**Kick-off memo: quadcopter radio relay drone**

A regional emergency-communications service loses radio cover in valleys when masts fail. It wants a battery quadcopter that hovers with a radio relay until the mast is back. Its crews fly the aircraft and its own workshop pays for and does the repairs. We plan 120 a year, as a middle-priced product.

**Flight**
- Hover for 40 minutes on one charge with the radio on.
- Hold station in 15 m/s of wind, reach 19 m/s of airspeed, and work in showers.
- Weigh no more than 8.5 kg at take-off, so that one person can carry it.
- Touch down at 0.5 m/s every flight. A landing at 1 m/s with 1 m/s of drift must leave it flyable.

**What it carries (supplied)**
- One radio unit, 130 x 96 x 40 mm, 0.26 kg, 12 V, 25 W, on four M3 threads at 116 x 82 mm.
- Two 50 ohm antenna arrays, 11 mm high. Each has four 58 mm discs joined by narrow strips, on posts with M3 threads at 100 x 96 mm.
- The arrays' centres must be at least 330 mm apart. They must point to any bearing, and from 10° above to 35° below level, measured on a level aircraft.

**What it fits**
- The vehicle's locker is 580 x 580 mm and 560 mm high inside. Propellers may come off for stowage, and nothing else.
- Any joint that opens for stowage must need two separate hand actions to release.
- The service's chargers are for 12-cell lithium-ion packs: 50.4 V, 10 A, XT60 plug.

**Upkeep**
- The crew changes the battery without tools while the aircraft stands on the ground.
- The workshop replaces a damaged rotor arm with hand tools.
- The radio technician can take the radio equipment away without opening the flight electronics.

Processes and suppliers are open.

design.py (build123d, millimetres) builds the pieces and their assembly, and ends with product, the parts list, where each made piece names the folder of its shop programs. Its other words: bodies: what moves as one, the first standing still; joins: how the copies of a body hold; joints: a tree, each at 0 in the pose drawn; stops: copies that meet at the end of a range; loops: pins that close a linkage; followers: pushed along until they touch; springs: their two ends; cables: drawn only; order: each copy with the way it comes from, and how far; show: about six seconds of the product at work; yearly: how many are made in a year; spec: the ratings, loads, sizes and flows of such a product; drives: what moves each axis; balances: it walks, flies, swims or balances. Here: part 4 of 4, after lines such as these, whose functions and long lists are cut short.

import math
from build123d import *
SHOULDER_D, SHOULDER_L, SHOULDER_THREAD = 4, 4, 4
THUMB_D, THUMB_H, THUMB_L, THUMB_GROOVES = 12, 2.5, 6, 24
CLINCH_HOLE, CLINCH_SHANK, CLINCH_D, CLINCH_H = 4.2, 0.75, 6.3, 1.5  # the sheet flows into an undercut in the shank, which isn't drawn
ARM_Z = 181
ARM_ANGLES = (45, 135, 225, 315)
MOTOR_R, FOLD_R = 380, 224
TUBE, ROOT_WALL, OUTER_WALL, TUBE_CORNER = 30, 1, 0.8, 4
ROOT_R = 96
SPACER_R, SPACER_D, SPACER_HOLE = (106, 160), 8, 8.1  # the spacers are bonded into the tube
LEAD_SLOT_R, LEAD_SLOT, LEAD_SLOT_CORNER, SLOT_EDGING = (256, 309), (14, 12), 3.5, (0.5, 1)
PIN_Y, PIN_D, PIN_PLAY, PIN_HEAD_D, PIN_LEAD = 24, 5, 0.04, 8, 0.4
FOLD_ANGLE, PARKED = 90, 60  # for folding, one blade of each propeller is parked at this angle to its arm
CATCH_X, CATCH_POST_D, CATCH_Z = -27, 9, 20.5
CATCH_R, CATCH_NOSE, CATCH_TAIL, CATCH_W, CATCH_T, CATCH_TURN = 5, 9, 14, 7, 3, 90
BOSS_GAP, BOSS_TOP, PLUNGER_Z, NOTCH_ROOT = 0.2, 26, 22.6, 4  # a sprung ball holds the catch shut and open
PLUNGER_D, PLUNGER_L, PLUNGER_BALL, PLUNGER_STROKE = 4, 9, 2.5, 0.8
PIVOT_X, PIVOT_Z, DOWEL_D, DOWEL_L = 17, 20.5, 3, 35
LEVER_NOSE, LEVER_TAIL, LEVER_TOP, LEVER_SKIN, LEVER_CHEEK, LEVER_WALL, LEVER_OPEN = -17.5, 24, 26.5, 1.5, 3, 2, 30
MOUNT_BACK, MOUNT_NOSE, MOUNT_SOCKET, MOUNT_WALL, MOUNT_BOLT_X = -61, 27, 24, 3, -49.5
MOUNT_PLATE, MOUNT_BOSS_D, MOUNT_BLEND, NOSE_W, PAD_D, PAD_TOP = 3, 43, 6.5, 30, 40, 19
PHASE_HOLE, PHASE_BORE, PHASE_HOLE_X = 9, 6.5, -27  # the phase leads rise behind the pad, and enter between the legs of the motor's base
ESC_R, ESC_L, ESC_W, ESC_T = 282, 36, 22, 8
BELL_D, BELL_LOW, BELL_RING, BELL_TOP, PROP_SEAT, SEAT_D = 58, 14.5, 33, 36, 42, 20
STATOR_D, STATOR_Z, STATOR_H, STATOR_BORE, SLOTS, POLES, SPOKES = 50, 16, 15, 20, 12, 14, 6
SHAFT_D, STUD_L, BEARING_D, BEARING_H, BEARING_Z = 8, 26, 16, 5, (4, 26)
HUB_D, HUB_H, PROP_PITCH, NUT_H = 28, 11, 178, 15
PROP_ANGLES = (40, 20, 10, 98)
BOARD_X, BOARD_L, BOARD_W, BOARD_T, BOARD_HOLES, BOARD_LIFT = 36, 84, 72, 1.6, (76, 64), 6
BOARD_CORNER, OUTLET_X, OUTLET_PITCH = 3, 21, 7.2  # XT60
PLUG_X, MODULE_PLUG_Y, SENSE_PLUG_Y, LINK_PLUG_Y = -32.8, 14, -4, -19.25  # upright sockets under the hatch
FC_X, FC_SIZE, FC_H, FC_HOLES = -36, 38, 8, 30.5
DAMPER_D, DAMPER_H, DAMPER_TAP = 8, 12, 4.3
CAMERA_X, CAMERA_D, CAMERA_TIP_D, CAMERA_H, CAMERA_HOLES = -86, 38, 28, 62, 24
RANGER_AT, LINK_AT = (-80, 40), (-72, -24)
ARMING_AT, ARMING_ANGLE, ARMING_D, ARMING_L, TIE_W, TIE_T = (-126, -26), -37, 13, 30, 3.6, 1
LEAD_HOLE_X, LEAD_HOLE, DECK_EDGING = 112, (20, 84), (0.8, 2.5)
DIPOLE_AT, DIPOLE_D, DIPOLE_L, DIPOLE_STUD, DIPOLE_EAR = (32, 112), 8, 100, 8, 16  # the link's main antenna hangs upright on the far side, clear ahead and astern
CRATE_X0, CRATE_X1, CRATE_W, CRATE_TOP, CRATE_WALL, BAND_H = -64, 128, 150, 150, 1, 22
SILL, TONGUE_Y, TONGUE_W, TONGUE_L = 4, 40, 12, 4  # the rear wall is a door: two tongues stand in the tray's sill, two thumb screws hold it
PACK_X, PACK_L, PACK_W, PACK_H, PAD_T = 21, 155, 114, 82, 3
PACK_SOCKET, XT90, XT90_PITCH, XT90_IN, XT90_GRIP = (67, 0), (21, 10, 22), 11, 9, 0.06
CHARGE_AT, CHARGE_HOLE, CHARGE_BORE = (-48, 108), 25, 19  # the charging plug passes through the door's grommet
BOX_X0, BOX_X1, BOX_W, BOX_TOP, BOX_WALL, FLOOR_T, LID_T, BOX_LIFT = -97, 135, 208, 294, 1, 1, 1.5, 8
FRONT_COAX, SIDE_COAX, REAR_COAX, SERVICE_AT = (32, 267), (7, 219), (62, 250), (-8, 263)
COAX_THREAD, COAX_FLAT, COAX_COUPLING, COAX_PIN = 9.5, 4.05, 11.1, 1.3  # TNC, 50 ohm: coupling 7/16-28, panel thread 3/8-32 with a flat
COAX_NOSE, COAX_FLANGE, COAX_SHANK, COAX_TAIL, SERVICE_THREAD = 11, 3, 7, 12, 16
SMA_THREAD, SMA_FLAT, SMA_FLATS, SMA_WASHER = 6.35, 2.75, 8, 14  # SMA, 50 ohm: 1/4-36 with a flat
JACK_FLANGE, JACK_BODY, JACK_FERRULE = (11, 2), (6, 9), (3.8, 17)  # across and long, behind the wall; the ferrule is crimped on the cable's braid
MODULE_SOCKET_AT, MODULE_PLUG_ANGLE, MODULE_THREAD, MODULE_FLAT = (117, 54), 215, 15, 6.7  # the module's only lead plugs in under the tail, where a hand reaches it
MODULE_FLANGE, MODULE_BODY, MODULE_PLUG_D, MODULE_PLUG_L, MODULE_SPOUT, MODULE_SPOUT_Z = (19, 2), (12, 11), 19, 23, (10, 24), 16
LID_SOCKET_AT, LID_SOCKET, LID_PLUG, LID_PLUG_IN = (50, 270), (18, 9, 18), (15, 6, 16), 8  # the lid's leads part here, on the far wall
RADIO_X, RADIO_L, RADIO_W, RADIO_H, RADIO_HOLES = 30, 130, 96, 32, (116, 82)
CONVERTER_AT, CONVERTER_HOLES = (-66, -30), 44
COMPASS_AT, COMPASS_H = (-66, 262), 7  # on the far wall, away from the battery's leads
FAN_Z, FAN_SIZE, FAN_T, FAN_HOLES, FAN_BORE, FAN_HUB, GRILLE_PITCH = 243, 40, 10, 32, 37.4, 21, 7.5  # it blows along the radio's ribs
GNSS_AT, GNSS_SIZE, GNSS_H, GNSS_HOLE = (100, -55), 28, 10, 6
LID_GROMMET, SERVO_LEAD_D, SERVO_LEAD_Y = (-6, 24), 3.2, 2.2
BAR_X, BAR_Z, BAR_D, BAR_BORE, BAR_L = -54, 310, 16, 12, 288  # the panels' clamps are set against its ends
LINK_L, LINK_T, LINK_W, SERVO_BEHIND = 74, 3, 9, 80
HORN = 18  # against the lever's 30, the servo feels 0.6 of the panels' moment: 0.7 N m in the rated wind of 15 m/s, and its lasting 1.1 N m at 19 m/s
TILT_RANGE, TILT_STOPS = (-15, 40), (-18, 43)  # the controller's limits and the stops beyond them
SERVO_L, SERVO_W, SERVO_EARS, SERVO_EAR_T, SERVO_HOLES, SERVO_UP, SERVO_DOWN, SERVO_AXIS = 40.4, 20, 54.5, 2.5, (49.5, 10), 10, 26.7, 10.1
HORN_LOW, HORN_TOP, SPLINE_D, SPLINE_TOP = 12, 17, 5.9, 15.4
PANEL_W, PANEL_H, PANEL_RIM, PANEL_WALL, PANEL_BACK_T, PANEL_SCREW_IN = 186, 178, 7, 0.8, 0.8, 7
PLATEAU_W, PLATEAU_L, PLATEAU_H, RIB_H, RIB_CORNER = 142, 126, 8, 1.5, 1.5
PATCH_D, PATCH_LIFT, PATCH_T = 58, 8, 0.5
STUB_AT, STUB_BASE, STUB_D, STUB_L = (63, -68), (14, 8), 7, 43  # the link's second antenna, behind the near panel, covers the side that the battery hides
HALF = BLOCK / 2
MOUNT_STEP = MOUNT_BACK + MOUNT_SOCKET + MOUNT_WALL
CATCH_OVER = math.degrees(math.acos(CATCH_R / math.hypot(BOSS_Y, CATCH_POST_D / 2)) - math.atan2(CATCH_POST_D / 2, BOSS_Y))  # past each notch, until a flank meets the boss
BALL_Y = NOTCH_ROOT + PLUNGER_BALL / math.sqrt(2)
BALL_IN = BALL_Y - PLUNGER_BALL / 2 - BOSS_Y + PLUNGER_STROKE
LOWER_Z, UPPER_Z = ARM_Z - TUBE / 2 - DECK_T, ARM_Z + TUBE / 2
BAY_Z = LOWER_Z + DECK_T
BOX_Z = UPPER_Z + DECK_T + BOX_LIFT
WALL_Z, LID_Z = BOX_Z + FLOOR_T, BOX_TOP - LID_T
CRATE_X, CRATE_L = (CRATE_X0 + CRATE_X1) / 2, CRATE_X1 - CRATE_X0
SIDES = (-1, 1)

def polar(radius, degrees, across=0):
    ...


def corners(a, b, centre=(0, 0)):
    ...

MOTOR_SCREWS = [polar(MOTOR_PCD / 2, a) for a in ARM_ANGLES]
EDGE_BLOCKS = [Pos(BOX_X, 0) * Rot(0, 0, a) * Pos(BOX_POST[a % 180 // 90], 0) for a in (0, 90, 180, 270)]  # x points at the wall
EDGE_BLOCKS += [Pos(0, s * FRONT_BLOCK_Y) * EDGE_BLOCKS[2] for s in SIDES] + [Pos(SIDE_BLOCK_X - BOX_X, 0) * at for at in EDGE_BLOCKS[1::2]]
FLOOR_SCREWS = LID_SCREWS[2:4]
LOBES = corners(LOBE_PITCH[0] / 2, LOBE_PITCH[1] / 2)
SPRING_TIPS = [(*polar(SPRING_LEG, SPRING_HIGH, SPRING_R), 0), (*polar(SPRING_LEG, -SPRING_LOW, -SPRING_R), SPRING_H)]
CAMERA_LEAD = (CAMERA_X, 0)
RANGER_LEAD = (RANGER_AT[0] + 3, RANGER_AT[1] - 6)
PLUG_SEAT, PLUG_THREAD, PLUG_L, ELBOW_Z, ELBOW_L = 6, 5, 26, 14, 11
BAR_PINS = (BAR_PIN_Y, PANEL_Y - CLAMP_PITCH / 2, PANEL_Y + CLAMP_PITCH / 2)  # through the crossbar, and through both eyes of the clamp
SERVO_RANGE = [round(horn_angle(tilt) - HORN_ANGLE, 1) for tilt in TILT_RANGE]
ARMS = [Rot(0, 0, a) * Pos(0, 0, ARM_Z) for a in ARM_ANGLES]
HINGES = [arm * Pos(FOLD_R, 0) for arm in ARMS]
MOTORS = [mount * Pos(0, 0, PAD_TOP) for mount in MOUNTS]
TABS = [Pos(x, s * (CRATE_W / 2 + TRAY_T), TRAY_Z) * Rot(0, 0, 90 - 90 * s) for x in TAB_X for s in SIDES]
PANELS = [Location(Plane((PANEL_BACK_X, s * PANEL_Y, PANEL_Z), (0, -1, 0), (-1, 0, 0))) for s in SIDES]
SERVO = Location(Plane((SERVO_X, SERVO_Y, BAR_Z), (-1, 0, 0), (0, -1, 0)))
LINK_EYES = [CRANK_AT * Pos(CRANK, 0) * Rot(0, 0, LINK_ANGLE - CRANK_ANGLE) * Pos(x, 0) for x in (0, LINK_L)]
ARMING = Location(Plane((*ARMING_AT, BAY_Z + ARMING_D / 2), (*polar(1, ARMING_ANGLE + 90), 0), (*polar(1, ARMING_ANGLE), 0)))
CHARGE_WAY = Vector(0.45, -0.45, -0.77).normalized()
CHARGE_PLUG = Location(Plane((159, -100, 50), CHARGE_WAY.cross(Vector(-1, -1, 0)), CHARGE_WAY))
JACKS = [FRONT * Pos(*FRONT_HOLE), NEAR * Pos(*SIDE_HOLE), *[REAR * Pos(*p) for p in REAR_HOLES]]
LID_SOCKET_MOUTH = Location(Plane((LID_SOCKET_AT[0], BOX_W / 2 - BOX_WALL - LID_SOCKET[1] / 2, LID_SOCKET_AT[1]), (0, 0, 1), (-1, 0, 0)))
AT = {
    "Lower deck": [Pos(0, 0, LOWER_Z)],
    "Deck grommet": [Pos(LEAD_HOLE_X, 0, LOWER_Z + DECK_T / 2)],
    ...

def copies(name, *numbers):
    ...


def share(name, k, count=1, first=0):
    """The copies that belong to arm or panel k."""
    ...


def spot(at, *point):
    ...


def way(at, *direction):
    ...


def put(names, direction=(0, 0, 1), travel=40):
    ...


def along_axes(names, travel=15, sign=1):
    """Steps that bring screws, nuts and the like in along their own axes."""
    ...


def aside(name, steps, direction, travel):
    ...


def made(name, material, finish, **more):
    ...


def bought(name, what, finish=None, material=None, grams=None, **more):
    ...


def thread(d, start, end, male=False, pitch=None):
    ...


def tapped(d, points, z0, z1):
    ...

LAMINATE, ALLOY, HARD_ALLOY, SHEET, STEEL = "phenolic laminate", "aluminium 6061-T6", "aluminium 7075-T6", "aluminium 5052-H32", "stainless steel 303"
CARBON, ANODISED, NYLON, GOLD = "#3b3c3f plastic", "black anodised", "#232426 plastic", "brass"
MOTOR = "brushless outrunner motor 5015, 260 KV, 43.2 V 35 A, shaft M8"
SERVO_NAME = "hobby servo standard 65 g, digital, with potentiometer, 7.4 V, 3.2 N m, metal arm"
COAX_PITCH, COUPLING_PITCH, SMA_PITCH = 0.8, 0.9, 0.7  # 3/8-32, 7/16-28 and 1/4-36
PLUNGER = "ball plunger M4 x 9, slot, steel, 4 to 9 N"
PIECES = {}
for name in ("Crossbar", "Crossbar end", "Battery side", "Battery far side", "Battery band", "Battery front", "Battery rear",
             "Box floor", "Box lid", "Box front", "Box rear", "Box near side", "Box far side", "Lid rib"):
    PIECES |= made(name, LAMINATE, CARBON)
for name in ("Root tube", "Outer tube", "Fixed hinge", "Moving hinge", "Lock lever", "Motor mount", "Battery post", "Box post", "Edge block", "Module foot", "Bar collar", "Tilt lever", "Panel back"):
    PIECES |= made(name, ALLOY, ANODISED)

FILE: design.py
for name in ("Lower deck", "Leg"):
    PIECES |= made(name, HARD_ALLOY, ANODISED)
for name in ("Upper deck", "Safety catch", "Tilt link", "Battery tray"):
    PIECES |= made(name, SHEET, ANODISED)
for name in ("Leg socket", "Arm collar", "Motor housing", "Hatch cover", "Camera guard", "Tray tab", "Pack guide", "Fan hood", "Bar bracket", "Tilt stop", "Servo cradle", "Panel clamp"):
    PIECES |= made(name, "PA12", NYLON)
for name, what in {  # bolts have lock nuts, except the tube bolts; screws that don't name thread lock carry a nylon locking patch, or bite into plastic
    "Deck screw, thread lock": "ISO7380 M4x10", "Motor screw, thread lock": "ISO7380 M4x10", "Module screw, thread lock": "ISO7380 M4x12", "Saddle bolt": "ISO4762 M3x45", "Tube bolt": "ISO7380 M3x4",
    "Pinch bolt": "ISO7380 M3x20", "Housing screw": "ISO7380 M3x6", "Board bolt": "ISO7380 M3x16", "Soft mount screw": "ISO7380 M3x5", "Controller screw": "ISO7380 M3x6", "Camera screw": "ISO7380 M3x6", "Hanger screw, thread lock": "ISO7380 M3x8",
    "Hatch screw": "ISO7380 M3x5", "Battery wall screw": "ISO7380 M3x8", "Tray screw": "ISO7380 M3x8", "Tab screw": "ISO7380 M3x10", "Box screw": "ISO7380 M2.5x6", "Lid screw": "ISO7380 M2.5x6",
    "Radio screw": "ISO7380 M3x12", "Converter screw": "ISO7380 M3x6", "Lid bolt": "ISO7380 M3x10", "Cradle bolt": "ISO7380 M3x20", "Cross bolt": "ISO7380 M3x25", "Array screw": "ISO7380 M3x6",
    "Cover screw": "ISO7380 M3x8", "Clamp screw, thread lock": "ISO7380 M3x10", "Set screw, thread lock": "ISO4026 M3x3", "Servo screw": "TAPPING 2.9x9.5", "Roller dowel": "ISO2338 3x35", "Pivot dowel": "ISO2338 3x35",
    "Pin nut": "ISO10511 M4", "Stop screw, thread lock": "ISO4026 M4x5", "Fan screw": "TAPPING 2.9x19", "Foot screw": "ISO7380 M2.5x12", "Threaded insert": "INSERT M3x4",
    **{f"{use} nut": "ISO10511 M3" for use in ("Saddle", "Pinch", "Board", "Lid", "Cross")},
}.items():
    PIECES |= bought(name, what, "blackened steel" if name in ("Cover screw", "Cross bolt", "Cross nut") else None)
for entry in (
    made("Hinge pin", STEEL, "stainless steel"),
    made("Lock roller", STEEL, "stainless steel"),
    made("Lever spring", "stainless spring steel 301", "stainless steel", flexible=True),
    made("Panel cover", "PA12", "#45474c plastic"),
    made("Battery pad", "foam", "black foam"),
    made("Lid gasket", "foam", "black foam"),  # closed-cell EPDM
    made("Panel gasket", "foam", "black foam"),
    made("Distribution board", "FR4", "green"),
    bought("Motor base", MOTOR, ANODISED, "aluminium 7075", 30, threads=tapped(4, MOTOR_SCREWS, 0, 7)),
    bought("Motor stator", MOTOR, "copper", "copper on silicon steel", 105),
    bought("Motor bearing", MOTOR, "steel", "bearing steel", 4),
    bought("Motor magnet ring", MOTOR, "#6b625c paint", "steel with magnets", 48),
    bought("Motor bell", MOTOR, ANODISED, "aluminium and steel", 29, threads=[thread(SHAFT_D, (0, 0, PROP_SEAT + 8), (0, 0, PROP_SEAT + STUD_L), True)]),
    bought("Propeller CCW", "three-blade propeller 15 x 7, anticlockwise", "#80828f plastic", "PA6-GF30", 46),
    bought("Propeller CW", "three-blade propeller 15 x 7, clockwise", "#80828f plastic", "PA6-GF30", 46),
    bought("Propeller nut", "flanged lock nut M8 with nylon insert, aluminium", "#c9ab8c paint", "aluminium", 4, threads=tapped(SHAFT_D, [(0, 0)], 0, NUT_H - 3)),
    bought("Motor controller", "brushless speed controller (ESC) 12S 50 V 40 A, with a current limit set to 22 A, sleeved", "#4a3438 plastic", "circuit board", 18),
    bought("Hinge bush", "flanged plain bush 5 x 7 x 5, flange 11, plastic", "dark grey plastic", "filled pa6 with solid lubricant", 0.2),
    bought("Bar bush", "flanged plain bush 18 x 20 x 17, flange 26, plastic", "dark grey plastic", "filled pa6 with solid lubricant", 1.7),
    bought("Shoulder screw", "shoulder screw 4 x 4, M3, stainless, with locking patch", "stainless steel", "stainless steel", 1.3, threads=[thread(3, (0, 0, 0), (0, 0, -SHOULDER_THREAD), True)]),
    bought("Wave washer", "wave spring washer 4.3 x 8 x 0.12, free height 1.6, 15 N as fitted", "stainless steel", "stainless spring steel", 0.05),
    bought("Disc springs", "two nested disc springs DIN 2093 A, 8 x 4.2 x 0.4, stainless, free height 1.0, 420 N as fitted", "stainless steel", "stainless spring steel", 0.25),
    bought("Ball plunger, thread lock", PLUNGER, "blackened steel", "mild steel", 0.67, threads=[thread(PLUNGER_D, (0, 0, -PLUNGER_L), (0, 0, 0), True)]),
    bought("Plunger ball", PLUNGER, "hardened steel", "hardened steel", 0.064),
    bought("Door screw", "knurled thumb screw M3 x 6, low, head 12 x 2.5, with locking patch", "blackened steel", "mild steel", 2.4, threads=[thread(3, (0, 0, 0), (0, 0, -THUMB_L), True)]),
    bought("Foot", "cushioned rubber ferrule for 18 mm tube, 50 Shore A, with a hollow sole and a washer", "black rubber", "rubber EPDM", 10),
    bought("Deck spacer", "aluminium round spacer M4 x 30, threaded, outside 8", "plain aluminium", "aluminium", 3.2, threads=tapped(4, [(0, 0)], 0, TUBE)),
    bought("Tube sleeve", "aluminium round spacer M3 x 30, plain, outside 5", "plain aluminium", "aluminium", 0.9),
    bought("Floor pad", "self-adhesive rubber foot 10 x 8", "black rubber", "rubber EPDM", 0.7),
    bought("Clinch nut", "self-clinching nut M3 for 0.8 mm sheet", "zinc steel", "mild steel", 0.3, threads=tapped(3, [(0, 0)], -CLINCH_SHANK, CLINCH_H)),
    bought("Hatch nut", "self-clinching nut M3 for 0.8 mm sheet", "zinc steel", "mild steel", 0.3, threads=tapped(3, [(0, 0)], -CLINCH_SHANK, CLINCH_H)),  # it suits thicker sheet too
    bought("Bar pin", "slotted spring pin ISO 13337 3 x 16, light duty, stainless", "stainless steel", "stainless spring steel", 0.3, flexible=True),
    bought("Bar band", "heat-shrink sleeve 24/8, lined with adhesive, cut to length", "black plastic", "polyolefin", 1.1, flexible=True),
    bought("Board spacer", "aluminium round spacer M3 x 6, plain, outside 6", "plain aluminium", "aluminium", 0.3),
    bought("Radio spacer", "aluminium round spacer M3 x 6, plain, outside 6", "plain aluminium", "aluminium", 0.3),
    bought("Soft mount", "rubber mount 8 x 12, with a blind M3 insert at each end", "black rubber", "rubber with brass inserts", 1.2, threads=tapped(3, [(0, 0)], 0, DAMPER_TAP) + tapped(3, [(0, 0)], DAMPER_H, DAMPER_H - DAMPER_TAP)),
    bought("Flight controller", "flight controller 30.5 mm with inertial unit and barometer, conformally coated, 5 V 1 W", "#1d3b2a plastic", "circuit board", 12),
    bought("Camera", "day and night camera, stabilised, 12 V 3 W", "#4a3034 plastic", "PC", 55, threads=tapped(3, [(0, s * CAMERA_HOLES / 2) for s in SIDES], 0, -7)),
    bought("Range sensor", "downward range sensor, 5 V 0.4 W", "#6b6848 plastic", "ABS", 6),
    bought("Link unit", "control and video link unit with two antenna ports, 12 V 2 W", "black plastic", "aluminium", 12),
    bought("Compass", "compass module, 5 V 0.05 W", "black plastic", "ABS", 4),
    bought("GNSS receiver", "GNSS receiver with patch antenna, sealed, 5 V 0.2 W", "black plastic", "ABS", 12),
    bought("Link antenna", "stub antenna on an adhesive base, 50 ohm, with its coaxial lead", "black plastic", "ABS", 5),
    bought("Link dipole", "dipole whip antenna on a 1/4-36 stud, with its coaxial lead", "black plastic", "TPU over brass", 8, threads=[thread(SMA_THREAD, (0, 0, 0), (0, 0, DIPOLE_STUD), True, SMA_PITCH)]),
    bought("Radio fan", "axial fan 40 x 40 x 10, sealed, 12 V 1 W", "black plastic", "PBT-GF30", 14),
    bought("Arming plug", "anti-spark arming switch plug with loop key, 60 V 90 A", "#19c3a5 plastic", "PA6", 14),
    bought("Charge plug", "XT60 charging plug, 60 V 30 A", "#f2b705 plastic", "PA6", 5),
    bought("Battery plug", "XT90 plug with two signal pins, 60 V 90 A", "black plastic", "PA6", 7),
    bought("Cable tie", "cable tie 3.6 mm", "black plastic", "PA6", 0.3, flexible=True),
    bought("Battery pack", "lithium-ion battery pack 12S3P of 6.5 Ah 21700 cells, 43.2 V 19.5 Ah 842 Wh, 78 A lasting and 117 A for 10 s, with cell balancing, protection, thermistor and a fused charging lead",
           "#26282c plastic", "cells in PC holders", 2880),
    bought("Battery strap", "hook-and-loop strap 20 mm", "black fabric", "fabric", 6, flexible=True),
    bought("Battery grommet", "rubber grommet for a 25 mm hole, 25 x 19, 1 mm panel", "black rubber", "rubber", 1.6),
    bought("Deck grommet", "rubber grommet strip, U section for a 1.5 mm panel, cut to length", "black rubber", "rubber", 1.4, flexible=True),
    bought("Slot grommet", "rubber grommet strip, U section for a 0.8 mm panel, cut to length", "black rubber", "rubber", 0.1, flexible=True),
    bought("Lid grommet", "rubber sealing grommet for a 12 mm hole, two ways of 3.2, 1.5 mm panel", "black rubber", "rubber", 1),
    bought("Motor grommet", "rubber grommet for a 9 mm hole, 9 x 6.5, 3 mm panel", "black rubber", "rubber EPDM", 0.4),
    bought("Module socket", "circular bulkhead connector, 9 pins, 125 V 3 A, sealed to IP67, rear mount", "black plastic", "PA6", 5, threads=[thread(MODULE_THREAD, (0, 0, 0), (0, 0, BOX_WALL + COAX_NOSE), True, 1)]),
    bought("Module nut", "thin panel nut M15x1", "black plastic", "PA6", 0.4, threads=[thread(MODULE_THREAD, (0, 0, 0), (0, 0, 2.5), pitch=1)]),
    bought("Module plug", "circular cable plug, 9 female contacts, 125 V 3 A, keyed, angled, sealed to IP67", "black plastic", "PA6", 9, threads=[thread(MODULE_THREAD, (0, 0, 0), (0, 0, PLUG_THREAD), pitch=1)]),
    bought("Lid socket", "wire-to-wire socket, 8 ways, 5 A, keyed and sealed", "white plastic", "PBT", 2),
    bought("Lid plug", "wire-to-wire plug, 8 crimped contacts, 5 A, keyed and sealed", "white plastic", "PBT", 1.5),
    bought("Radio unit", "radio relay unit, closed, in a ribbed alloy case, 12 V 25 W", "aluminium", "aluminium", 260, threads=tapped(3, corners(RADIO_HOLES[0] / 2, RADIO_HOLES[1] / 2), 0, 8)),
    bought("Module converter", "DC converter, potted, 18 to 60 V in, 12 V 3 A and 7.4 V 5 A out", ANODISED, "aluminium", 40, threads=tapped(3, [(0, s * CONVERTER_HOLES / 2) for s in SIDES], 0, 7)),
    bought("Antenna array", "four-element patch antenna array on posts, 50 ohm", "copper", "tinned copper on a thin carrier", 20, threads=tapped(3, LOBES, 0, PATCH_LIFT - 1)),
    bought("Coax socket", "coaxial bulkhead socket TNC, 50 ohm, with solder tail", GOLD, "brass", 7,
           threads=[thread(COAX_THREAD, (0, 0, 0), (0, 0, -COAX_SHANK), True, COAX_PITCH), thread(COAX_COUPLING, (0, 0, COAX_FLANGE + 1), (0, 0, COAX_NOSE), True, COUPLING_PITCH)]),
    bought("Coax nut", "thin panel nut 3/8-32", GOLD, "brass", 1.5, threads=[thread(COAX_THREAD, (0, 0, 0), (0, 0, 2.5), pitch=COAX_PITCH)]),
    bought("Coax plug", "coaxial cable plug TNC, straight, with boot", "black plastic", "brass", 7, threads=[thread(COAX_COUPLING, (0, 0, 0), (0, 0, PLUG_THREAD), pitch=COUPLING_PITCH)]),
    bought("Coax jack", "coaxial bulkhead cable jack SMA, 50 ohm, rear mount with O-ring, crimped on the braid of RG316", GOLD, "brass", 4, threads=[thread(SMA_THREAD, (0, 0, 0), (0, 0, BOX_WALL + COAX_NOSE), True, SMA_PITCH)]),
    bought("Jack nut", "thin panel nut 1/4-36 with washer", GOLD, "brass", 1.4, threads=[thread(SMA_THREAD, (0, 0, 0), (0, 0, 2.5), pitch=SMA_PITCH)]),
    bought("Coax elbow", "coaxial cable plug SMA, right-angle, for thin cable", GOLD, "brass", 5, threads=[thread(SMA_THREAD, (0, 0, 0), (0, 0, PLUG_THREAD), pitch=SMA_PITCH)]),
    bought("Feed elbow", "coaxial cable plug SMA, right-angle, for 6 mm cable", GOLD, "brass", 6, threads=[thread(SMA_THREAD, (0, 0, 0), (0, 0, PLUG_THREAD), pitch=SMA_PITCH)]),
    bought("Service socket", "circular service socket M16 with cap", "black plastic", "PA6", 12, threads=[thread(SERVICE_THREAD, (0, 0, 0), (0, 0, -12), True, 1)]),
    bought("Service nut", "thin panel nut M16x1", "black plastic", "PA6", 0.5, threads=[thread(SERVICE_THREAD, (0, 0, 0), (0, 0, 2.5), pitch=1)]),
    bought("Servo case", SERVO_NAME, "black plastic", "PA6-GF30", 62),
    bought("Servo output", SERVO_NAME, ANODISED, "aluminium", 6, threads=tapped(3, [(HORN, 0)], HORN_TOP, HORN_LOW)),
    bought("Spiral wrap", "spiral cable wrap 12 mm", "black plastic", "HDPE", 3, flexible=True),
):
    PIECES |= entry

BODIES, JOINS, JOINTS, STOPS, SPRINGS, FOLLOWERS, DRIVES, ARM_STEPS = {"frame": ["Lower deck-1"]}, [], [], [], [], [], [], []
PARKING = [(PARKED - blade + a) % 120 * (1, -1)[k % 2] for k, (blade, a) in enumerate(zip(PROP_ANGLES, ARM_ANGLES))]

CATCH_RANGE = [round(-CATCH_OVER, 1), round(CATCH_TURN + CATCH_OVER, 1)]
for k, (hinge, motor) in enumerate(zip(HINGES, MOTORS)):
    n = k + 1
    arm, rotor, lever, catch, ball = (f"{part} {n}" for part in ("arm", "rotor", "lever", "catch", "ball"))
    prop = f"Propeller {('CCW', 'CW')[k % 2]}-{k // 2 + 1}"
    one = lambda name, first=0: f"{name}-{n + first}"
    out, left, down = way(hinge, 1, 0, 0), way(hinge, 0, 1, 0), (0, 0, -1)
    back, right = way(hinge, -1, 0, 0), way(hinge, 0, -1, 0)
    stator = [one("Motor base"), one("Motor stator"), *share("Motor bearing", k, 2)]
    pegs, spacers = share("Tube bolt", k, 4) + share("Tube bolt", k, 4, 16), share("Deck spacer", k, 2)
    BODIES[arm] = [*map(one, ("Moving hinge", "Outer tube", "Motor controller", "Arm collar", "Motor mount", "Motor grommet", "Motor housing", "Lever spring")), one("Pinch bolt", 4), one("Pinch nut", 4), *stator,
                   *pegs, *share("Slot grommet", k, 2), *share("Hinge bush", k, 2), *share("Housing screw", k, 2), *share("Motor screw, thread lock", k, 4)]
    BODIES[rotor] = [one("Motor bell"), one("Motor magnet ring"), prop, one("Propeller nut")]
    BODIES[lever] = [*map(one, ("Lock lever", "Lock roller", "Roller dowel", "Pivot dowel"))]  # the roller turns freely on its dowel
    BODIES[catch] = [one("Safety catch")]
    BODIES[ball] = [one("Plunger ball")]
    JOINS += [[bush, one("Moving hinge"), "press"] for bush in share("Hinge bush", k, 2)]
    JOINS += [[one("Root tube"), other, "glue"] for other in (one("Fixed hinge"), *spacers)] + [[one("Outer tube"), one(socket), "glue"] for socket in ("Moving hinge", "Motor mount")]  # structural epoxy
    JOINS += [[one("Roller dowel"), one("Lock lever"), "press"], [one("Pivot dowel"), one("Lock lever"), "press"], [one("Leg"), one("Leg socket"), "clamp"], [one("Foot"), one("Leg"), "press"],
              [one("Arm collar"), one("Outer tube"), "clamp"], [one("Motor controller"), one("Outer tube"), "glue"]]  # the controller is on an adhesive pad
    JOINTS += [
        {"name": f"fold {n}", "type": "hinge", "on": "frame", "moves": arm, "at": spot(hinge, 0, PIN_Y, 0), "axis": [0, 0, 1], "range": [0, FOLD_ANGLE],
         "after": {rotor: PARKING[k], f"rotor {n % 4 + 1}": PARKING[n % 4], catch: CATCH_TURN, lever: LEVER_OPEN}, "holds_by": [share("Hinge bush", k, 2)[0], one("Fixed hinge")]},  # friction holds it folded; open, the lever locks it
        {"name": rotor, "type": "hinge", "on": arm, "moves": rotor, "at": spot(motor, 0, 0, BEARING_Z[1]), "axis": [0, 0, (1, -1)[k % 2]]},
        {"name": lever, "type": "hinge", "on": arm, "moves": lever, "at": spot(hinge, PIVOT_X, 0, PIVOT_Z), "axis": left, "range": [0, LEVER_OPEN], "after": {catch: CATCH_TURN}},
        {"name": catch, "type": "hinge", "on": "frame", "moves": catch, "at": spot(hinge, CATCH_X, 0, CATCH_Z + CATCH_T / 2), "axis": list(down), "range": CATCH_RANGE, "holds_by": [one("Plunger ball"), one("Safety catch")]},
        {"name": ball, "type": "slide", "on": "frame", "moves": ball, "at": spot(hinge, CATCH_X, BALL_Y, PLUNGER_Z), "axis": left, "range": [round(-BALL_IN, 2), round(PLUNGER_STROKE - BALL_IN, 2)]},
    ]
    FOLLOWERS.append({"joint": ball, "between": [one("Plunger ball"), one("Safety catch")], "toward": -1})
    STOPS += [{"joint": f"fold {n}", "at": end, "between": [one("Moving hinge"), one(other)]} for end, other in ((0, "Stop screw, thread lock"), (FOLD_ANGLE, "Fixed hinge"))]
    STOPS += [{"joint": lever, "at": end, "between": [one("Lock lever"), one("Moving hinge")]} for end in (0, LEVER_OPEN)]
    STOPS += [{"joint": catch, "at": end, "between": [one("Safety catch"), one("Fixed hinge")]} for end in CATCH_RANGE]
    SPRINGS.append({"copy": one("Lever spring"), "from": [arm, spot(AT["Lever spring"][k], *SPRING_TIPS[1])], "to": [lever, spot(AT["Lever spring"][k], *SPRING_TIPS[0])]})
    DRIVES.append({"joint": rotor, "by": [one("Motor stator"), one("Motor magnet ring")], "rated": 0.8, "peak": 1.2, "speed": 7500 * 6})
    outer = [
        put(one("Moving hinge")), *along_axes(share("Hinge bush", k, 2)), *aside(f"outer tube {n}", [put(one("Outer tube")), put(share("Slot grommet", k, 2), right, 5)], out, 25),
        put(one("Arm collar"), out, 45), put(one("Motor controller"), right, 15), put(one("Motor mount"), out, 30), put(one("Motor grommet"), travel=10), *along_axes(pegs),
        *along_axes([one("Pinch bolt", 4)], 25), *along_axes([one("Pinch nut", 4)]), put(stator + [one("Motor magnet ring"), one("Motor bell")]),
        *along_axes(share("Motor screw, thread lock", k, 4)), put(one("Motor housing"), down), *along_axes(share("Housing screw", k, 2), 45),
    ]
    latch = [put(one("Lock lever")), put(one("Lock roller"), down, 15), put(one("Roller dowel"), right)]
    ARM_STEPS += aside(f"whole arm {n}", [
        put(one("Fixed hinge")), put(one("Stop screw, thread lock"), out, 10), *aside(f"root tube {n}", [put(one("Root tube")), put(spacers), put(share("Tube sleeve", k, 2), right)], back, 35),
        put(one("Leg socket"), down), *along_axes(share("Saddle bolt", k, 2), 50), *along_axes(share("Saddle nut", k, 2)),
        *along_axes([one("Leg")], 30, -1), *along_axes([one("Pinch bolt")], 25), *along_axes([one("Pinch nut")]), *along_axes([one("Foot")], 30, -1),
        *aside(f"outer arm {n}", outer, out, 25), put(one("Hinge pin"), down, 45), put(one("Disc springs"), travel=12), put(one("Pin nut"), travel=12),
        put(one("Lever spring"), travel=12), *aside(f"lock {n}", latch, (0, 0, 1), 15), put(one("Pivot dowel"), right),
        put(one("Safety catch"), travel=10), put(one("Wave washer"), travel=10), put(one("Shoulder screw"), travel=15), put([one("Ball plunger, thread lock"), one("Plunger ball")], left, 15),
    ], (0, 0, 1), 200)

PANEL_STEPS = []
for k, s in enumerate(SIDES):
    one = lambda name, first=0: f"{name}-{k + 1 + first}"
    clinch, pins = share("Clinch nut", k, 8), share("Bar pin", k, len(BAR_PINS))
    JOINS += [[nut, one("Panel back"), "press"] for nut in clinch] + [[pin, one("Crossbar end"), "press"] for pin in pins]
    JOINS += [[one("Bar bush"), one("Bar bracket"), "press"], [one("Crossbar end"), "Crossbar-1", "glue"], [one("Panel clamp"), one("Crossbar end"), "clamp"],
              [one("Bar collar"), "Crossbar-1", "glue"], [one("Panel gasket"), one("Panel back"), "glue"], [one("Panel gasket"), one("Panel cover"), "glue"],
              [one("Coax socket"), one("Antenna array"), "solder"], [one("Battery strap"), "Battery pack-1", "tie"], [one("Battery strap"), "Battery tray-1", "tie"]]
    PANEL_STEPS += aside(f"panel {k + 1}", [
        put(one("Panel back")), *along_axes(clinch), *along_axes([one("Coax socket")]), *along_axes([one("Coax nut")]), put(one("Antenna array"), (-1, 0, 0)), *along_axes(share("Array screw", k, 4)),
        put(one("Panel gasket"), (-1, 0, 0)), put(one("Panel cover"), (-1, 0, 0)), *along_axes(share("Cover screw", k, 4)), put(one("Panel clamp"), (0, 0, -1), 50), *along_axes(share("Clamp screw, thread lock", k, 4)), *along_axes([one("Coax plug")] + copies("Link antenna")[k:]),
    ], (0, s, 0), 100)
    PANEL_STEPS += [*along_axes(pins, 20), *along_axes(share("Cross bolt", k, 2, 1), 30), *along_axes(share("Cross nut", k, 2, 1)), {"put": [one("Spiral wrap")], "in_place": "wound"}]

JOINS += [[f"Threaded insert-{n}", "Camera guard-1", "press"] for n in (1, 2)] + [[f"Threaded insert-{n + 2}", f"Pack guide-{n}", "press"] for n in range(1, 5)]  # knurled and melted in
JOINS += [[f"{unit}-1", "Lower deck-1", "glue"] for unit in ("Range sensor", "Link unit")] + [["Compass-1", "Box far side-1", "glue"], ["GNSS receiver-1", "Box lid-1", "glue"], ["Link antenna-1", "Panel back-1", "glue"]]  # on adhesive pads
JOINS += [["Cable tie-1", "Arming plug-1", "tie"], ["Cable tie-1", "Lower deck-1", "tie"], ["Battery pad-1", "Battery tray-1", "glue"], ["Lid rib-1", "Box lid-1", "glue"], ["Tilt lever-1", "Crossbar-1", "glue"]]
JOINS += [[nut, "Upper deck-1", "press"] for nut in copies("Hatch nut")]
JOINS += [[pad, "Box floor-1", "glue"] for pad in copies("Floor pad")] + [[band, "Crossbar-1", "glue"] for band in copies("Bar band")]
JOINS += [["Lid gasket-1", "Box lid-1", "glue"], ["Lid socket-1", "Box far side-1", "glue"], ["Fan hood-1", "Box rear-1", "glue"]]  # the hood is bedded in sealant
JOINS += [["Battery plug-1", "Battery pack-1", "press"], ["Lid plug-1", "Lid socket-1", "press"], ["Lid grommet-1", "Box lid-1", "press"]]  # pushed in by hand
BODIES["antenna"] = [c for name in ("Crossbar", "Crossbar end", "Bar collar", "Bar band", "Bar pin", "Set screw, thread lock", "Tilt lever", "Cross bolt", "Cross nut", "Panel clamp", "Spiral wrap", "Panel back", "Panel gasket", "Panel cover", "Antenna array",
                                    "Array screw", "Clinch nut", "Cover screw", "Clamp screw, thread lock", "Coax socket", "Coax nut", "Coax plug", "Link antenna") for c in copies(name)] + ["Shoulder screw-5", "Wave washer-5"]
BODIES["horn"] = ["Servo output-1", "Shoulder screw-6", "Wave washer-6"]
BODIES["link"] = ["Tilt link-1"]
JOINTS += [
    {"name": "servo", "type": "hinge", "on": "frame", "moves": "horn", "at": spot(SERVO, 0, 0, SERVO_UP), "axis": [0, -1, 0], "range": SERVO_RANGE},
    {"name": "tilt", "type": "hinge", "on": "frame", "moves": "antenna", "at": [BAR_X, 0, BAR_Z], "axis": [0, -1, 0], "range": list(TILT_STOPS)},
    {"name": "link", "type": "hinge", "on": "horn", "moves": "link", "at": spot(LINK_EYES[1], 0, 0, LINK_T / 2), "axis": [0, -1, 0]},
]
STOPS += [{"joint": "tilt", "at": end, "between": ["Tilt lever-1", "Tilt stop-1"]} for end in TILT_STOPS]
DRIVES.append({"joint": "servo", "by": ["Servo case-1", "Servo output-1"], "rated": 1.1, "peak": 3.2, "speed": 120})

DOWNWARD = (0, 0, -1)
BAR_STEPS = [
    put("Crossbar-1"), put("Tilt lever-1", (0, -1, 0), 130), *along_axes(["Cross bolt-1"], 30), *along_axes(["Cross nut-1"]),
    *(put(band, (0, 1, 0), 170) for band in copies("Bar band")), *along_axes(copies("Bar collar"), 110), *along_axes(copies("Set screw, thread lock"), 8),
    *(step for n, s in enumerate(SIDES, 1) for step in aside(f"bracket {n}", [put(f"Bar bracket-{n}"), put(f"Bar bush-{n}", (0, -s, 0), 20)], (0, s, 0), 95)), *along_axes(copies("Crossbar end"), 35),
]
ORDER = [
    put("Lower deck-1"), put("Deck grommet-1", travel=10), put(copies("Board spacer")), put("Distribution board-1"), *along_axes(copies("Board bolt"), 20), *along_axes(copies("Board nut")),
    put(copies("Soft mount")), *along_axes(copies("Soft mount screw")), put("Flight controller-1"), *along_axes(copies("Controller screw")),
    put(["Camera-1", "Range sensor-1", *copies("Battery post")], DOWNWARD), *aside("guard", [put("Camera guard-1"), put(copies("Threaded insert", 1, 2))], DOWNWARD, 70), *along_axes(copies("Camera screw") + copies("Hanger screw, thread lock")),
    put(["Link unit-1", "Arming plug-1"]), {"put": ["Cable tie-1"], "in_place": "tied"}, put("Link dipole-1", DOWNWARD, 15), put("Jack nut-5", travel=12),
    *ARM_STEPS, *along_axes(copies("Deck screw, thread lock", *range(1, 9))), *aside("upper deck", [put("Upper deck-1"), *along_axes(copies("Hatch nut"))], (0, 0, 1), 40), *along_axes(copies("Deck screw, thread lock", *range(9, 13))),
    put("Hatch cover-1"), *along_axes(copies("Hatch screw")),
    *along_axes(["Battery front-1"], 2), *along_axes(["Battery side-1", "Battery far side-1"], 10), *along_axes(copies("Battery band"), 10), *along_axes(copies("Battery wall screw")),
    *aside("tray", [put("Battery tray-1"), put("Battery pad-1")], DOWNWARD, 30), *along_axes(copies("Tray screw")),
    *(step for n, at in enumerate(TABS, 1) for step in ({"group": f"guide {n}", "steps": [put(f"Pack guide-{n}"), put(f"Threaded insert-{n + 2}", way(at, 0, 1, 0), 10)]},
                                                          {"put": [f"@guide {n}"], "path": [way(at, 0, -20, 0), [CRATE_L, 0, 0]]})),
    put(copies("Tray tab"), DOWNWARD, 20), *along_axes(copies("Tab screw")),
    *aside("radio box", [
        put("Box floor-1"), put("Module socket-1", travel=15), put(["Module nut-1", *copies("Floor pad"), *copies("Module foot")], DOWNWARD, 15), put(copies("Box post") + copies("Edge block")[len(EDGE_BLOCKS):]),
        *along_axes(copies("Box screw")[:len(FLOOR_SCREWS)] + copies("Foot screw")), put(copies("Radio spacer")), put(["Radio unit-1", "Module converter-1"]),
        *along_axes(copies("Radio screw") + copies("Converter screw")), *along_axes(["Box front-1"]),
        *aside("rear wall", [put("Box rear-1"), *along_axes(["Radio fan-1", "Fan hood-1"]), *along_axes(copies("Fan screw"), 25)], (1, 0, 0), 25),
        *along_axes(["Box near side-1", "Box far side-1"]), put(copies("Edge block")[:len(EDGE_BLOCKS)] + ["Compass-1"], travel=50), put("Lid socket-1", (0, -1, 0), 15),
        *along_axes(copies("Box screw")[len(FLOOR_SCREWS):]), *along_axes(["Service socket-1"]), *along_axes(copies("Coax jack"), 14, -1),
        *along_axes(copies("Jack nut", 1, 2, 3, 4) + ["Service nut-1"], 13), *along_axes(copies("Coax elbow") + copies("Feed elbow")),
    ], (0, 0, 1), 60), *along_axes(copies("Module screw, thread lock"), 100), {"put": ["Module plug-1"], "path": [[0, 0, -PLUG_THREAD - 1], [50, 0, 0]]},
    # The lid's leads pass their holes bare, and their contacts are then pushed into the lid's plug; it goes in while the lid is held above the box
    *along_axes(["Lid plug-1"], 12),
    *aside("lid", [
        put("Box lid-1"), put(["Lid rib-1", "Lid gasket-1"], DOWNWARD), put(["Lid grommet-1", "Tilt stop-1", "GNSS receiver-1"], travel=10), *along_axes(copies("Lid bolt", 5, 6)), *aside("crossbar", BAR_STEPS, (0, 0, 1), 30),
        *aside("servo unit", [put("Servo cradle-1"), put(["Servo case-1", "Servo output-1"]), *along_axes(copies("Servo screw"))], (0, 0, 1), 30),
        *along_axes(copies("Lid bolt", 1, 2, 3, 4) + copies("Cradle bolt"), 30), *along_axes(copies("Lid nut")),
        put("Tilt link-1", (0, -1, 0), 6), *along_axes(copies("Wave washer", 5, 6), 6), *along_axes(copies("Shoulder screw", 5, 6), 9), *PANEL_STEPS,
    ], (0, 0, 1), 40), *along_axes(copies("Lid screw")),
    # The pack slides in from the rear while the aircraft stands on its feet; the door's grommet goes over the pack's own charging plug
    put("Battery pack-1", (1, 0, 0), 190), {"put": copies("Battery strap"), "in_place": "tied"}, put("Battery plug-1", travel=12), put("Charge plug-1", CHARGE_WAY),
    {"group": "door", "steps": [put("Battery rear-1"), put("Battery grommet-1", (1, 0, 0), 10)]}, {"put": ["@door"], "path": [[0, 0, TONGUE_L], [20, 0, 0]]}, *along_axes(copies("Door screw")),
    put(copies("Propeller CCW") + copies("Propeller CW"), travel=30), put(copies("Propeller nut"), travel=20),
]


def cable(d, finish, points, first=None, last=None):
    """Points are (x, y, z) on the frame, or (body, (x, y, z)); first and last: the way it runs at its ends."""
    stops = [p if isinstance(p[0], str) else ("frame", p) for p in points]
    at = [Vector(*p) for _, p in stops]
    legs = [(b - a).normalized() for a, b in zip(at, at[1:])]
    ways = [Vector(*first) if first else legs[0], *(a + b for a, b in zip(legs, legs[1:])), Vector(*last) if last else legs[-1]]
    return {"d": d, "finish": finish, "through": [[body, [round(v, 2) for v in p], [round(v, 3) for v in w.normalized()]] for (body, _), p, w in zip(stops, at, ways)]}


# Supply rails
#   43.2 V, 26 A in hover, 90 A for seconds at full thrust: one 12S pack (78 A lasting, 117 A for 10 s) -> arming plug (pulling its key cuts all drives) -> board J1, 6 mm2
#     At the controllers' limit a rotor gives 42 N at 7400 to 8100 rpm (2.3 times the weight), 46 N from a full pack, and 37 N (2.0 times) at 37.2 V; it hovers at 4900 to 5400 rpm
#   43.2 V, 22 A at most each, which the controllers' current limit sets: board J2 to J5 (XT60, 30 A) -> motor controllers 1 to 4 (40 A), 2.5 mm2 inside the arms -> three phase leads to each motor (12 A in hover, 29 A for seconds), 1.5 mm2
#   43.2 V, 2 A, fused 3 A: board J6 (two pins) -> module plug and socket -> module converter -> 12 V 3 A for the radio unit and its fan, and 7.4 V 5 A -> lid socket and plug -> tilt servo (stall 4 A; potentiometer inside)
#   5 V, 0.5 A, behind the board's 1 A fuse: J7 (four pins, with the voltage and current readings) -> flight controller -> range sensor, and through the module plug -> compass, and through the lid plug -> GNSS receiver
#   12 V, 0.5 A, behind the same fuse: J8 (three pins) -> link unit -> camera
#   50.4 V, 10 A: charge plug -> the pack's own fuse and management board, which balances all twelve cell groups and watches its thermistor, 2.5 mm2
# Signals: flight controller -> each motor controller, link unit, and through the module plug and the lid plug to the servo; the pack reports its cells and temperature to the flight controller, and in flight only warns.
# Module plug: 43.2 V (2 pins), 5 V (2), servo signal (1), compass (2), GNSS receiver (2). Lid plug: 7.4 V (2), servo signal (1), 5 V (2), GNSS receiver (2); its leads let the lid rise 150 mm.
# Radio: the radio unit's two ports -> rear jacks -> panels' sockets -> arrays; link unit -> link dipole, and -> front jack -> side jack -> link antenna. There are no brakes or encoders.
# Leads of several cores are drawn as one cable, and the plugs at the boards' ends are left out
RED, BLACK, ORANGE, WHITE = "#e8320f rubber", "black rubber", "#f4691c rubber", "#e9d9a8 rubber"
BOARD_TOP, FC_LEADS = BAY_Z + BOARD_LIFT + BOARD_T, BAY_Z + DAMPER_H + 4
LANE = 9
CABLES = []
for k, (at, a) in enumerate(zip(ARMS, ARM_ANGLES)):
    arm, (sx, sy), lane = f"arm {k + 1}", (math.copysign(1, v) for v in polar(1, a)), LANE * (1, -1)[k % 2]
    on_frame = lambda r, y, z: spot(at, r, y, z)
    on_arm = lambda r, y, z: (arm, spot(at, r, y, z))
    coil = lambda y, z: [on_frame(SPACER_R[0] + 8 + 10 * q, *polar(y, 90 * q, z)) for q in range(5)]  # one loose turn between the spacers pays out as the arm folds
    at_hinge = lambda y, z: [on_frame(FOLD_R - 36, y, z), on_frame(FOLD_R - 4, 4 + y, z), on_arm(FOLD_R + 12, 3 + y, z)]
    through_arm = lambda y, z, inside: [on_frame(ROOT_R, y, z), *coil(y, z), on_frame(SPACER_R[1] + 8, y, z), *at_hinge(*inside), on_arm(LEAD_SLOT_R[0], -14, z), on_arm(ESC_R - ESC_L / 2, -19.5, z)]
    CABLES.append(cable(8.5, "black fabric", at_hinge(0, 0)))  # a stiff braided sleeve, shrunk onto the three leads, guards them at the hinge and pushes them back as the arm opens
    for finish, z, pole in ((RED, 3.5, 1), (BLACK, -3.5, -1)):
        x = BOARD_X + sx * OUTLET_X - pole * sy * OUTLET_PITCH / 2
        detour = [(x - 12, sy * (56 - 2 * pole * sy), ARM_Z + z), (-40, sy * 59, ARM_Z + z)] if sx < 0 else [(x + 1, sy * 52, ARM_Z + z)]
        CABLES.append(cable(3.4, finish, [(x, sy * (BOARD_W / 2 - 2), BOARD_TOP + 1.8), *detour, *through_arm(lane, z, (lane / 12, z / 2))], (0, sy, 0.3)))
    detour = [(FC_X + 12, sy * 36, ARM_Z + 6), (20, sy * 40, ARM_Z + 6), (58, sy * 44, ARM_Z + 3)] if sx > 0 else [(FC_X - 14, sy * 38, ARM_Z)]
    CABLES.append(cable(1.5, WHITE, [(FC_X + 5 * sx, sy * (FC_SIZE / 2 - 1), FC_LEADS), *detour, *through_arm(-lane, 0, (-lane / 4, 0))], (0, sy, 0)))
    for phase, turn, finish in zip((-2.7, 0, 2.7), (-120, 0, 120), (ORANGE, BLACK, RED)):
        dx, dy = polar(1.6, turn)  # the three lie in a bundle through the grommet, and end on the winding
        CABLES.append(cable(2.6, finish, [on_arm(ESC_R + ESC_L / 2, -19, phase), on_arm(LEAD_SLOT_R[1], -14, phase), on_arm(MOTOR_R + MOUNT_BOLT_X - 2, -4, phase),
                                          on_arm(MOTOR_R + MOUNT_STEP - 2, dy, 1 - dx), *[on_arm(MOTOR_R + PHASE_HOLE_X + dx, dy, z) for z in (HALF - MOUNT_PLATE - 4, HALF + 1)],
                                          on_arm(MOTOR_R - STATOR_D / 2 + 5.5 + dx, dy, PAD_TOP + STATOR_Z - 2.3)], last=(0.2, 0, 1)))

PLUS, DATA, MINUS = (spot(AT["Battery plug"][0], s * XT90_PITCH / 2, 0, XT90[2]) for s in (-1, 0, 1))
BOARD_END, SOCKETS_X = BOARD_X + BOARD_L / 2 - 2, BOARD_X + PLUG_X
RADIO_Z = WALL_Z + BOARD_LIFT + RADIO_H / 2
INTO_PLUG = way(ARMING, 0, 0, -1)
MODULE_PLUG, LID_PLUG_AT = AT["Module plug"][0], AT["Lid plug"][0]
SPOUT_WAY, SOCKET_TOP, JACK_END = way(MODULE_PLUG, -1, 0, 0), WALL_Z + MODULE_BODY[1], -BOX_WALL - JACK_FERRULE[1]
# Each panel's feed is 400 of flexible coax, free between its plugs, with slack for the whole tilt
FEED_LOOPS = ([*[("antenna", p) for p in ((46, -204, 412), (73, -206, 384), (80, -183, 341), (83, -148, 329))], (107, -85, 356), (136, -61, 348), (156, -53, 317)],
              [(79, 227, 400), (129, 231, 391), (159, 216, 370), (167, 193, 346), (156, 158, 321), (153, 83, 302)])
# The pack's leads lie in loops, so that a hand pulls its plug through the open door. The two plus leads lie on the controllers' leads, well below the upper deck's hatches
for s, start, first in ((1, [PLUS, (76, -14, 157), (58, -32, 152), (68, -56, 146), (100, -52, 147), (LEAD_HOLE_X, -32, 165), (100, -38, 185), (80, -46, 188)], (0, 0, 1)), (-1, [(BOARD_END, -5.5, BOARD_TOP + 2.6), (93, -17, 183), (84, -37, 187)], (1, 0, 0.3))):
    y = -47 - 3 * s
    CABLES.append(cable(5, RED, [*start, (40, y, 188), (-45, y, 187), (-72, y + 1, 183), spot(ARMING, -2.8 * s, 1.5, ARMING_L / 2 + 16), spot(ARMING, -2.8 * s, 0, ARMING_L / 2)], first, INTO_PLUG))
CABLES += [
    cable(5, BLACK, [MINUS, (76, 14, 157), (58, 32, 152), (68, 56, 146), (100, 48, 146), (LEAD_HOLE_X, 24, 165), (100, 7, 178), (BOARD_END, 5.5, BOARD_TOP + 2.6)], (0, 0, 1), (-1, 0, 0)),
    cable(2, WHITE, [DATA, (80, 0, 154), (70, 8, 146), (92, 12, 140), (LEAD_HOLE_X, -2, 165), (102, -2, 188), (60, 0, 193), (16, 5, 193), (-6, 6, 187), (FC_X + FC_SIZE / 2 - 1, 5, FC_LEADS)], (0, 0, 1), (-1, 0, 0)),
    *[cable(3.4, finish, [*[(x, CHARGE_AT[0], CHARGE_AT[1] + z) for x in (PACK_X + PACK_L / 2, CRATE_X1 - 4, CRATE_X1 + 4)], (143 + 2 * z, -68, 94 + 2 * z), spot(CHARGE_PLUG, 2 * z, 0, -14), spot(CHARGE_PLUG, 2 * z, 0, 0)], last=tuple(CHARGE_WAY))
      for finish, z in ((RED, 1.8), (BLACK, -1.8))],
    cable(3, BLACK, [(SOCKETS_X, MODULE_PLUG_Y, BOARD_TOP + 1.6), (6, 14, 191), (22, 13, 198), (52, 14, 198), (76, 24, 190), spot(MODULE_PLUG, MODULE_SPOUT[1], 1.8, MODULE_SPOUT_Z)], (0, 0, 1), SPOUT_WAY),
    cable(3, WHITE, [(FC_X - 4, 4, BAY_Z + DAMPER_H + FC_H), (-33, 10, 197), (-12, 20, 200), (20, 22, 199.5), (52, 22, 198), (75, 29, 190), spot(MODULE_PLUG, MODULE_SPOUT[1], -1.8, MODULE_SPOUT_Z)], (0, 0, 1), SPOUT_WAY),
    cable(3, BLACK, [(MODULE_SOCKET_AT[0] - 2, MODULE_SOCKET_AT[1] - 2, SOCKET_TOP), (105, 54, 229), (84, 56, 222), (-30, 56, 216), (-62, 24, 215), (CONVERTER_AT[0], -3, 215)], (0, 0, 1), (0, -1, 0)),
    cable(2.2, WHITE, [(MODULE_SOCKET_AT[0] + 2, MODULE_SOCKET_AT[1] + 2, SOCKET_TOP), (114, 66, 234), (104, 86, 252), (88, 97, 270), spot(LID_SOCKET_MOUTH, 3, 0, -LID_SOCKET[2])], (0, 0, 1), (-1, 0, 0)),
    cable(3, RED, [(CONVERTER_AT[0] + 6, -3, 218), (-56, 22, 220), (-28, 60, 222), (56, 84, 234), (86, 96, 250), spot(LID_SOCKET_MOUTH, -3, 0, -LID_SOCKET[2])], (0, 1, 0), (-1, 0, 0)),
    cable(2.2, WHITE, [(SOCKETS_X, SENSE_PLUG_Y, BOARD_TOP + 1.2), (8, -3, 190), (10, -13, 194), (-1, -17, 189), (-8, -9, 183), (FC_X + FC_SIZE / 2 - 1, SENSE_PLUG_Y, FC_LEADS)], (0, 0, 1), (-1, 0, 0)),  # its loop leaves the soft mounts free
    cable(2, RED, [(SOCKETS_X, LINK_PLUG_Y, BOARD_TOP + 1.2), (-4, -24, 186), (-18, -27, 179), (-40, -27, 174), (LINK_AT[0] + 13, LINK_AT[1], 173)], (0, 0, 1), (-1, 0, 0)),
    cable(1.5, WHITE, [(FC_X - FC_SIZE / 2 + 1, -5, FC_LEADS), (-63, -8, 180), (-66, LINK_AT[1] + 8, 176)], (-1, 0, 0), (0, -1, 0)),
    cable(1.5, WHITE, [(MODULE_SOCKET_AT[0] - 2, MODULE_SOCKET_AT[1] + 2, SOCKET_TOP), (108, 66, 229), (70, 94, 226), (-40, 99, 230), spot(AT["Compass"][0], 0, -10, COMPASS_H / 2)], (0, 0, 1), (0, 0, 1)),
    cable(1.5, WHITE, [spot(LID_PLUG_AT, 5, 0, LID_PLUG[2]), (0, 90, 274), (-26, 44, 262), (0, -30, 262), (70, -52, 268), (*GNSS_AT, LID_Z - 4), (*GNSS_AT, BOX_TOP)], (-1, 0, 0), (0, 0, 1)),
    cable(1.8, BLACK, [(*DIPOLE_AT, LOWER_Z + DIPOLE_STUD), (30, 104, 181), (18, 78, 171), (-22, 40, 169), (-58, 29, 169), (-72, 8, 170), (LINK_AT[0], LINK_AT[1] + 8, 171)], (0, 0, 1), (0, -1, 0)),
    cable(2, RED, [(LINK_AT[0] - 6, LINK_AT[1] + 8, 176), (-83, -4, 175), (*CAMERA_LEAD, LOWER_Z)], (0, 1, 0), (0, 0, -1)),
    cable(3, ORANGE, [(FC_X - 6, -4, BAY_Z + DAMPER_H + FC_H), (-58, -12, 194), (-86, -12, 201.4), (-110, 8, 201.4), (-129, 34, 200), (-133, 44, 186), (-122, 38, 175), (-92, 34, 176), (*RANGER_LEAD, LOWER_Z)], (-0.3, 0, 1), (0, 0, -1)),
    *[cable(1.8, finish, [(LINK_AT[0] - 13, LINK_AT[1] + 4, 176 + z), (-99, 10, 178 + z), (-106, 52, 178 + z), (-130, 80 + z, 170), (-131, 112 + z, 150), (-131, 104 + z, 131), (-130, 70, 123 + z), (-124, 24, 120 + z), (-121, -12, 115 + z), (-111, -21, 110 + z), (CAMERA_X - 11, -11, 112 + z)], (-1, 0, 0), (0.7, 0.7, 0))
      for finish, z in ((RED, 1.7), (WHITE, 0), ("#d9a520 rubber", -1.7))],
    cable(5.5, "#3c3f46 rubber", [spot(AT["Coax elbow"][0], 0, -y, ELBOW_Z) for y in (SMA_FLATS / 2, ELBOW_L + 5)]),  # the plug's boot
    cable(3.4, ORANGE, [spot(AT["Coax elbow"][0], 0, -ELBOW_L, ELBOW_Z), (-117, 30, 230), (-106, 22, 206), (-92, 14, 201.4), (-76, 2, 199), (-71, -14, 192), (-71, -22, BAY_Z + 14)], (0, 0, -1), (0, -0.3, -1)),
    *[cable(SERVO_LEAD_D, finish, [spot(SERVO, SERVO_AXIS, 0, 4 + y - SERVO_DOWN), *loop, *[(LID_GROMMET[0], LID_GROMMET[1] - y, z) for z in (BOX_TOP + 3, LID_Z - 3)], (-18, 16 - y, 272), (-50 + y, 18, 262), (-62 + y, 52, 260 - y), (-30, 84, 266 - y), spot(LID_PLUG_AT, -1 - y, 0, LID_PLUG[2])], (-1, 0, 0), (1, 0, 0))
      for finish, y, loop in ((RED, -SERVO_LEAD_Y, [(0, 3, 310), (-13, 5, 318), (-15, 8, 331), (-2, 11, 338), (22, 18, 338), (34, 26, 343), (30, 36, 328), (0, 28, 313)]), (BLACK, SERVO_LEAD_Y, [(2, 1, 311), (-6, 8, 318), (-6, 20, 311)]))],
    cable(3, RED, [(CONVERTER_AT[0] + 15, -30, 216), (RADIO_X - RADIO_L / 2, -30, 220)], (1, 0, 0), (1, 0, 0)),
    cable(2, RED, [(CONVERTER_AT[0] + 15, -50, 214), (-36, -55, 211), (90, -54, 211), (122, -36, 222), spot(AT["Radio fan"][0], -FAN_SIZE / 2, 8, FAN_T / 2)], (1, 0, 0), (0, 1, 0)),
    cable(2.5, BLACK, [spot(JACKS[0], 0, 0, JACK_END), (-68, 10, 268), (-48, -42, 250), (-10, -64, 226), spot(JACKS[1], 0, 0, JACK_END)], (1, 0, 0), (0, -1, 0)),
    cable(3, BLACK, [(-8, -RADIO_W / 2, RADIO_Z + 6), spot(AT["Service socket"][0], 0, 0, -12)], (0, -1, 0), (0, -1, 0)),
    *[cable(2.5, BLACK, [(RADIO_X + RADIO_L / 2 - 25, s * RADIO_W / 2, RADIO_Z + 8), (86, s * REAR_COAX[0], 243), spot(at, 0, 0, JACK_END)], (0, s, 0), (1, 0, 0)) for s, at in zip(SIDES, JACKS[2:])],
    *[cable(6.5, BLACK, [("antenna", spot(plug, 0, 0, PLUG_L)), *loop, spot(elbow, 0, -ELBOW_L, ELBOW_Z)], way(plug, 0, 0, 1), way(elbow, 0, 1, 0))
      for plug, elbow, loop in zip(AT["Coax plug"], AT["Feed elbow"], FEED_LOOPS)],

    # The link antenna's lead is 205 long
    cable(2.6, BLACK, [spot(AT["Coax elbow"][1], 0, -ELBOW_L, ELBOW_Z), (21, -138, 258), (13, -204, 308), ("antenna", (-37, -245, 323)), ("antenna", spot(AT["Link antenna"][0], 0, STUB_BASE[0] / 2, STUB_BASE[1] / 2))], way(AT["Coax elbow"][1], 0, -1, 0), (0, 0, 1)),
    cable(3.6, BLACK, [(BOX_X1 + 1.8, -BOX_W / 2 + 4, BOX_Z + 2), (131, -118, 205), (119, -141, 202), (115, -152, 182), (122, -152, 156), (130, -149, 144), (120, -138, 138), (114, -131, 145), (123, -140, 149)]),  # a cord from the box's corner, tied off at the leg; it carries no current
]
HANK_AT, HANK_TOP, HANK_TURNS, HANK_PITCH, HANK_R = (-126, 91), 124, 13, 7.6, 15.5
for cord, (girth, turn) in enumerate(((1, 1), (0.62, -1))):
    turns = [tuple(Vector(*HANK_AT, HANK_TOP - q * HANK_PITCH / 4) + Vector(polar(HANK_R * girth * (0.62 + 0.38 * math.sin(math.pi * (q + 3) / (4 * HANK_TURNS + 6))), 90 * q * turn + 60))) for q in range(4 * HANK_TURNS + 1)]
    CABLES.append(cable(4, "#cdb87a rubber", [spot(ARMS[1], 150 + 6 * cord, TUBE / 2 + 2, -TUBE / 2), (HANK_AT[0] + 3, HANK_AT[1] + 4 * cord, 142), *turns]))


def on_all(joint, value):
    return {f"{joint} {n}": value for n in range(1, len(ARMS) + 1)}


product = {
    "name": "Quadcopter radio relay drone",
    "yearly": 120,
    "pieces": PIECES,
    "bodies": BODIES,
    "joins": JOINS,
    "joints": JOINTS,
    "stops": STOPS,
    "springs": SPRINGS,
    "followers": FOLLOWERS,
    "loops": [{"between": ["link", "antenna"], "at": spot(LINK_EYES[0], 0, 0, LINK_T / 2), "axis": [0, -1, 0]}],
    "drives": DRIVES,
    "balances": True,
    "cables": CABLES,
    "order": ORDER,
    "show": [
        {"move": {**on_all("catch", CATCH_TURN), **{f"rotor {n}": angle for n, angle in enumerate(PARKING, 1)}}, "seconds": 0.3},
        {"move": on_all("lever", LEVER_OPEN), "seconds": 0.2},
        {"move": on_all("fold", FOLD_ANGLE), "seconds": 0.9},
        {"move": on_all("fold", 0), "seconds": 0.9},
        {"move": on_all("lever", 0), "seconds": 0.2},
        {"move": on_all("catch", 0), "seconds": 0.2},
        {"move": {**on_all("rotor", 720), "servo": SERVO_RANGE[1]}, "seconds": 1.4, "steady": True},
        {"move": {**on_all("rotor", 1800), "servo": SERVO_RANGE[0]}, "seconds": 1.6, "steady": True},
        {"move": {**on_all("rotor", 2160), "servo": 0}, "seconds": 0.7, "steady": True},
    ],
    "spec": {"grams": 6500, "volts": 43.2, "watts": 1110, "run_hours": 0.67, "use": "outdoor",
             "loads": [{"on": "Motor mount-3", "newtons": 46, "way": [0, 0, 1], "at": spot(MOTORS[2], 0, 0, 0)},  # one rotor's full thrust
                       {"on": "Panel cover-1", "newtons": 9, "way": [1, 0, 0], "at": spot(PANELS[0], 0, 0, PANEL_RIM + PLATEAU_H)}]},  # it is rated for a wind of 15 m/s, and for 19 m/s of airspeed
}
